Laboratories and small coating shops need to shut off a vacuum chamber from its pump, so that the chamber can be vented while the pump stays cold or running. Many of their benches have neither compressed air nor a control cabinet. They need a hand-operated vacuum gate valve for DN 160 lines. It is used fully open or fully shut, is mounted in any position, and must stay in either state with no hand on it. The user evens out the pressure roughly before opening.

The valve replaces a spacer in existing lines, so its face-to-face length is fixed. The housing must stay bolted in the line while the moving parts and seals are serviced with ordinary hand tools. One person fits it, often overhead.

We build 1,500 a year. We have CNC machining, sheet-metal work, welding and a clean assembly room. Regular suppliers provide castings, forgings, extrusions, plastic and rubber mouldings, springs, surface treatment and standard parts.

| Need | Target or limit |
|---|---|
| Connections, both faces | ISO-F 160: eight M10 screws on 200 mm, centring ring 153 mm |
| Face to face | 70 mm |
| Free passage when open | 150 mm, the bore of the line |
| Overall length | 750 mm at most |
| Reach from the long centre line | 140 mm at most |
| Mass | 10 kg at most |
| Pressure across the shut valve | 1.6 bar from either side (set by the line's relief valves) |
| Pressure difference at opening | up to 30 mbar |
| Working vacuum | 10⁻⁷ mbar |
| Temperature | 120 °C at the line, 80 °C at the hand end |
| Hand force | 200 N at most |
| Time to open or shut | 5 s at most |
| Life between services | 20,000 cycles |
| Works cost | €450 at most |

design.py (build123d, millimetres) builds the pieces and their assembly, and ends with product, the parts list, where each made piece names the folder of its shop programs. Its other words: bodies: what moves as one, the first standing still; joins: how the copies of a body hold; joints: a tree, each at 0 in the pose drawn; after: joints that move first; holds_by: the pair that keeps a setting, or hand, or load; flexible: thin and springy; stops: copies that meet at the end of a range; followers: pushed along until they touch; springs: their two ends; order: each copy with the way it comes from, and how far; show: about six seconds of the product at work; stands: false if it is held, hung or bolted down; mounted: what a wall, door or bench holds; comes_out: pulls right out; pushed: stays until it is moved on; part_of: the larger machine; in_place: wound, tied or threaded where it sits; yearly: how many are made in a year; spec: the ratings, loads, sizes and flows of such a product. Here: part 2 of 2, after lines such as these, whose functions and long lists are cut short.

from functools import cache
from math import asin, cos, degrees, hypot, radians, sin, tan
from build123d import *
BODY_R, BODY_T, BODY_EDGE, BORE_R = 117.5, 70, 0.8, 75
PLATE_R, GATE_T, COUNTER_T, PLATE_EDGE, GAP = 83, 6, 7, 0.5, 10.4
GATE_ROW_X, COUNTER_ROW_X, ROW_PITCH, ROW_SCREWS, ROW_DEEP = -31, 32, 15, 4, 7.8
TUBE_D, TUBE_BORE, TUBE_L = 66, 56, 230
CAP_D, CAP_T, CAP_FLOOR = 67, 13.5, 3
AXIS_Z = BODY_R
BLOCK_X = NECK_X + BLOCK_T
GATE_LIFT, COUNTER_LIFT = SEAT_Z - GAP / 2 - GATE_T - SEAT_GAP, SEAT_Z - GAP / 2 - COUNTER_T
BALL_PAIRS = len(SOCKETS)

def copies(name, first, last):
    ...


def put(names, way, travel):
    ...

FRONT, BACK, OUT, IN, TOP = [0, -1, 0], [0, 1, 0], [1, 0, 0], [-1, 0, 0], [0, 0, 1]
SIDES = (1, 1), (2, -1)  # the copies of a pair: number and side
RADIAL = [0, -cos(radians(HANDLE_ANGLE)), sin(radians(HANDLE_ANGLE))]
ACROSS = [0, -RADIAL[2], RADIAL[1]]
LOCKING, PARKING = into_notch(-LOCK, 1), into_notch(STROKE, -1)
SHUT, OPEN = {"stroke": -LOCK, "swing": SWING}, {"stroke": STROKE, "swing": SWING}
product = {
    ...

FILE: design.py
    "order": [
        {"group": "pack", "steps": [
            {"put": ["Gate-1"]},
            put("Gate seal-1", BACK, 10),
            put("Nut bar-1", FRONT, 20),
            put("Leaf spring-1", FRONT, 20),
            put("Clamp bar-1", FRONT, 20),
            put(copies("Gate screw", 1, ROW_SCREWS), FRONT, 20),
            put(copies("Ball", 1, BALL_PAIRS), FRONT, 20),
            put("Ball guide-1", FRONT, 20),
            put(copies("Glide roller", 1, 2), FRONT, 20),
            put(copies("Ball", BALL_PAIRS + 1, 2 * BALL_PAIRS), FRONT, 20),
            put("Counter plate-1", FRONT, 20),
            put(copies("Plate screw", 1, ROW_SCREWS), FRONT, 25)]},
        {"group": "actuator", "steps": [
            {"put": ["Shaft-1"]},
            put("Slider-1", OUT, 80),
            put("Slider washer-1", OUT, 25),
            put("Slider nut-1", OUT, 25),
            {"put": copies("Guide ring", 1, 2), "in_place": "opened"},
            *[put(f"{name}-{k}", [way * v for v in ACROSS], 25) for k, way in SIDES for name in ("Pad spring", "Friction pad")],
            put("Guide tube-1", OUT, 110),
            put("Block-1", IN, 270),
            put("Set screw-1", TOP, 10),
            put("Guide bush-1", IN, 270),
            put("End cap-1", OUT, 20)]},
        {"group": "upper part", "steps": [
            {"put": ["Bonnet-1"]},
            put("Shaft seal-1", OUT, 25),
            put("Seal spacer-1", OUT, 25),
            put("Shaft seal-2", OUT, 25),
            put("@actuator", OUT, 240),
            put(copies("Block screw", 1, 4), OUT, 40),
            put("Roller-1", RADIAL, 20),
            put("Handle stud-1", RADIAL, 30),
            put("Grip-1", RADIAL, 30),
            put("@pack", IN, 50),
            {"put": ["Guide washer-1"], "path": [[-8, 0, 0], [0, -30, 0]]},
            {"put": ["Guide nut-1"], "path": [[-8, 0, 0], [0, -30, 0]]}]},
        *[{"group": f"eye {k}", "steps": [{"put": [f"Swing eye-{k}"]}, put(f"Pivot pin-{k}", FRONT, 40)]} for k in (1, 2)],
        {"put": ["Body-1"]},
        put("Buffer-1", OUT, 220),
        put(copies("Dowel", 1, 2), OUT, 15),
        put("Bonnet seal-1", OUT, 60),
        *[{"put": [f"@eye {k}"], "path": [[-3, 0, 3 * up], [0, 0, 30 * up]]} for k, up in SIDES],
        put("@upper part", OUT, 220),
        put(copies("Swing screw", 1, 2), OUT, 45),
    ],
    "show": [*LOCKING[1:], *LOCKING[::-1], {**PARKING[0], "seconds": 1.3}, *PARKING[1:], *PARKING[::-1], {"move": {"stroke": 0}, "seconds": 1.3}],
    "stands": False,
    "mounted": ["Body-1"],
    "part_of": "vacuum system",
    "spec": {
        "mates": [["Body-1", "ISO-F160 flange", [0, side * BODY_T / 2, AXIS_Z], [0, side, 0]] for side in (-1, 1)],
        "vacuum": ["Body-1", "Bonnet-1", "Bonnet seal-1", "Gate-1", "Gate seal-1", "Counter plate-1", "Ball guide-1", "Leaf spring-1", "Clamp bar-1", "Nut bar-1", "Shaft-1", "Shaft seal-1",
                   "Buffer-1", *copies("Glide roller", 1, 2), "Guide washer-1", "Guide nut-1", *copies("Gate screw", 1, ROW_SCREWS), *copies("Plate screw", 1, ROW_SCREWS), *copies("Ball", 1, 2 * BALL_PAIRS)],
        "mbar": 1e-7, "bake_c": 120, "bar": 1.6, "range_c": [10, 120],  # the body's; the actuator takes 80 C
        "size": [BODY_R + BLOCK_X + TUBE_L + CAP_T, None, 2 * BODY_R], "grams": 8500,
        "work": [{"drive": "stroke", "by": "hand", "out": "gate lift", "travel": GATE_LIFT, "newtons": 1850}],
        # The bonnet's 1 bar is the air outside it
        "loads": [*[{"on": "Gate-1", "newtons": 3000, "way": way, "at": [0, GAP / 2, AXIS_Z]} for way in (BACK, FRONT)], {"in": "Bonnet-1", "bar": 1}, {"on": "Grip-1", "newtons": 200, "way": IN}],
        "flows": [{"of": "air", "bar": 1.6, "in": [0, BODY_T / 2 - 6, AXIS_Z], "out": [0, 6 - BODY_T / 2, AXIS_Z], "open": OPEN, "shut": SHUT, "bore": 149.9}],
    },
}
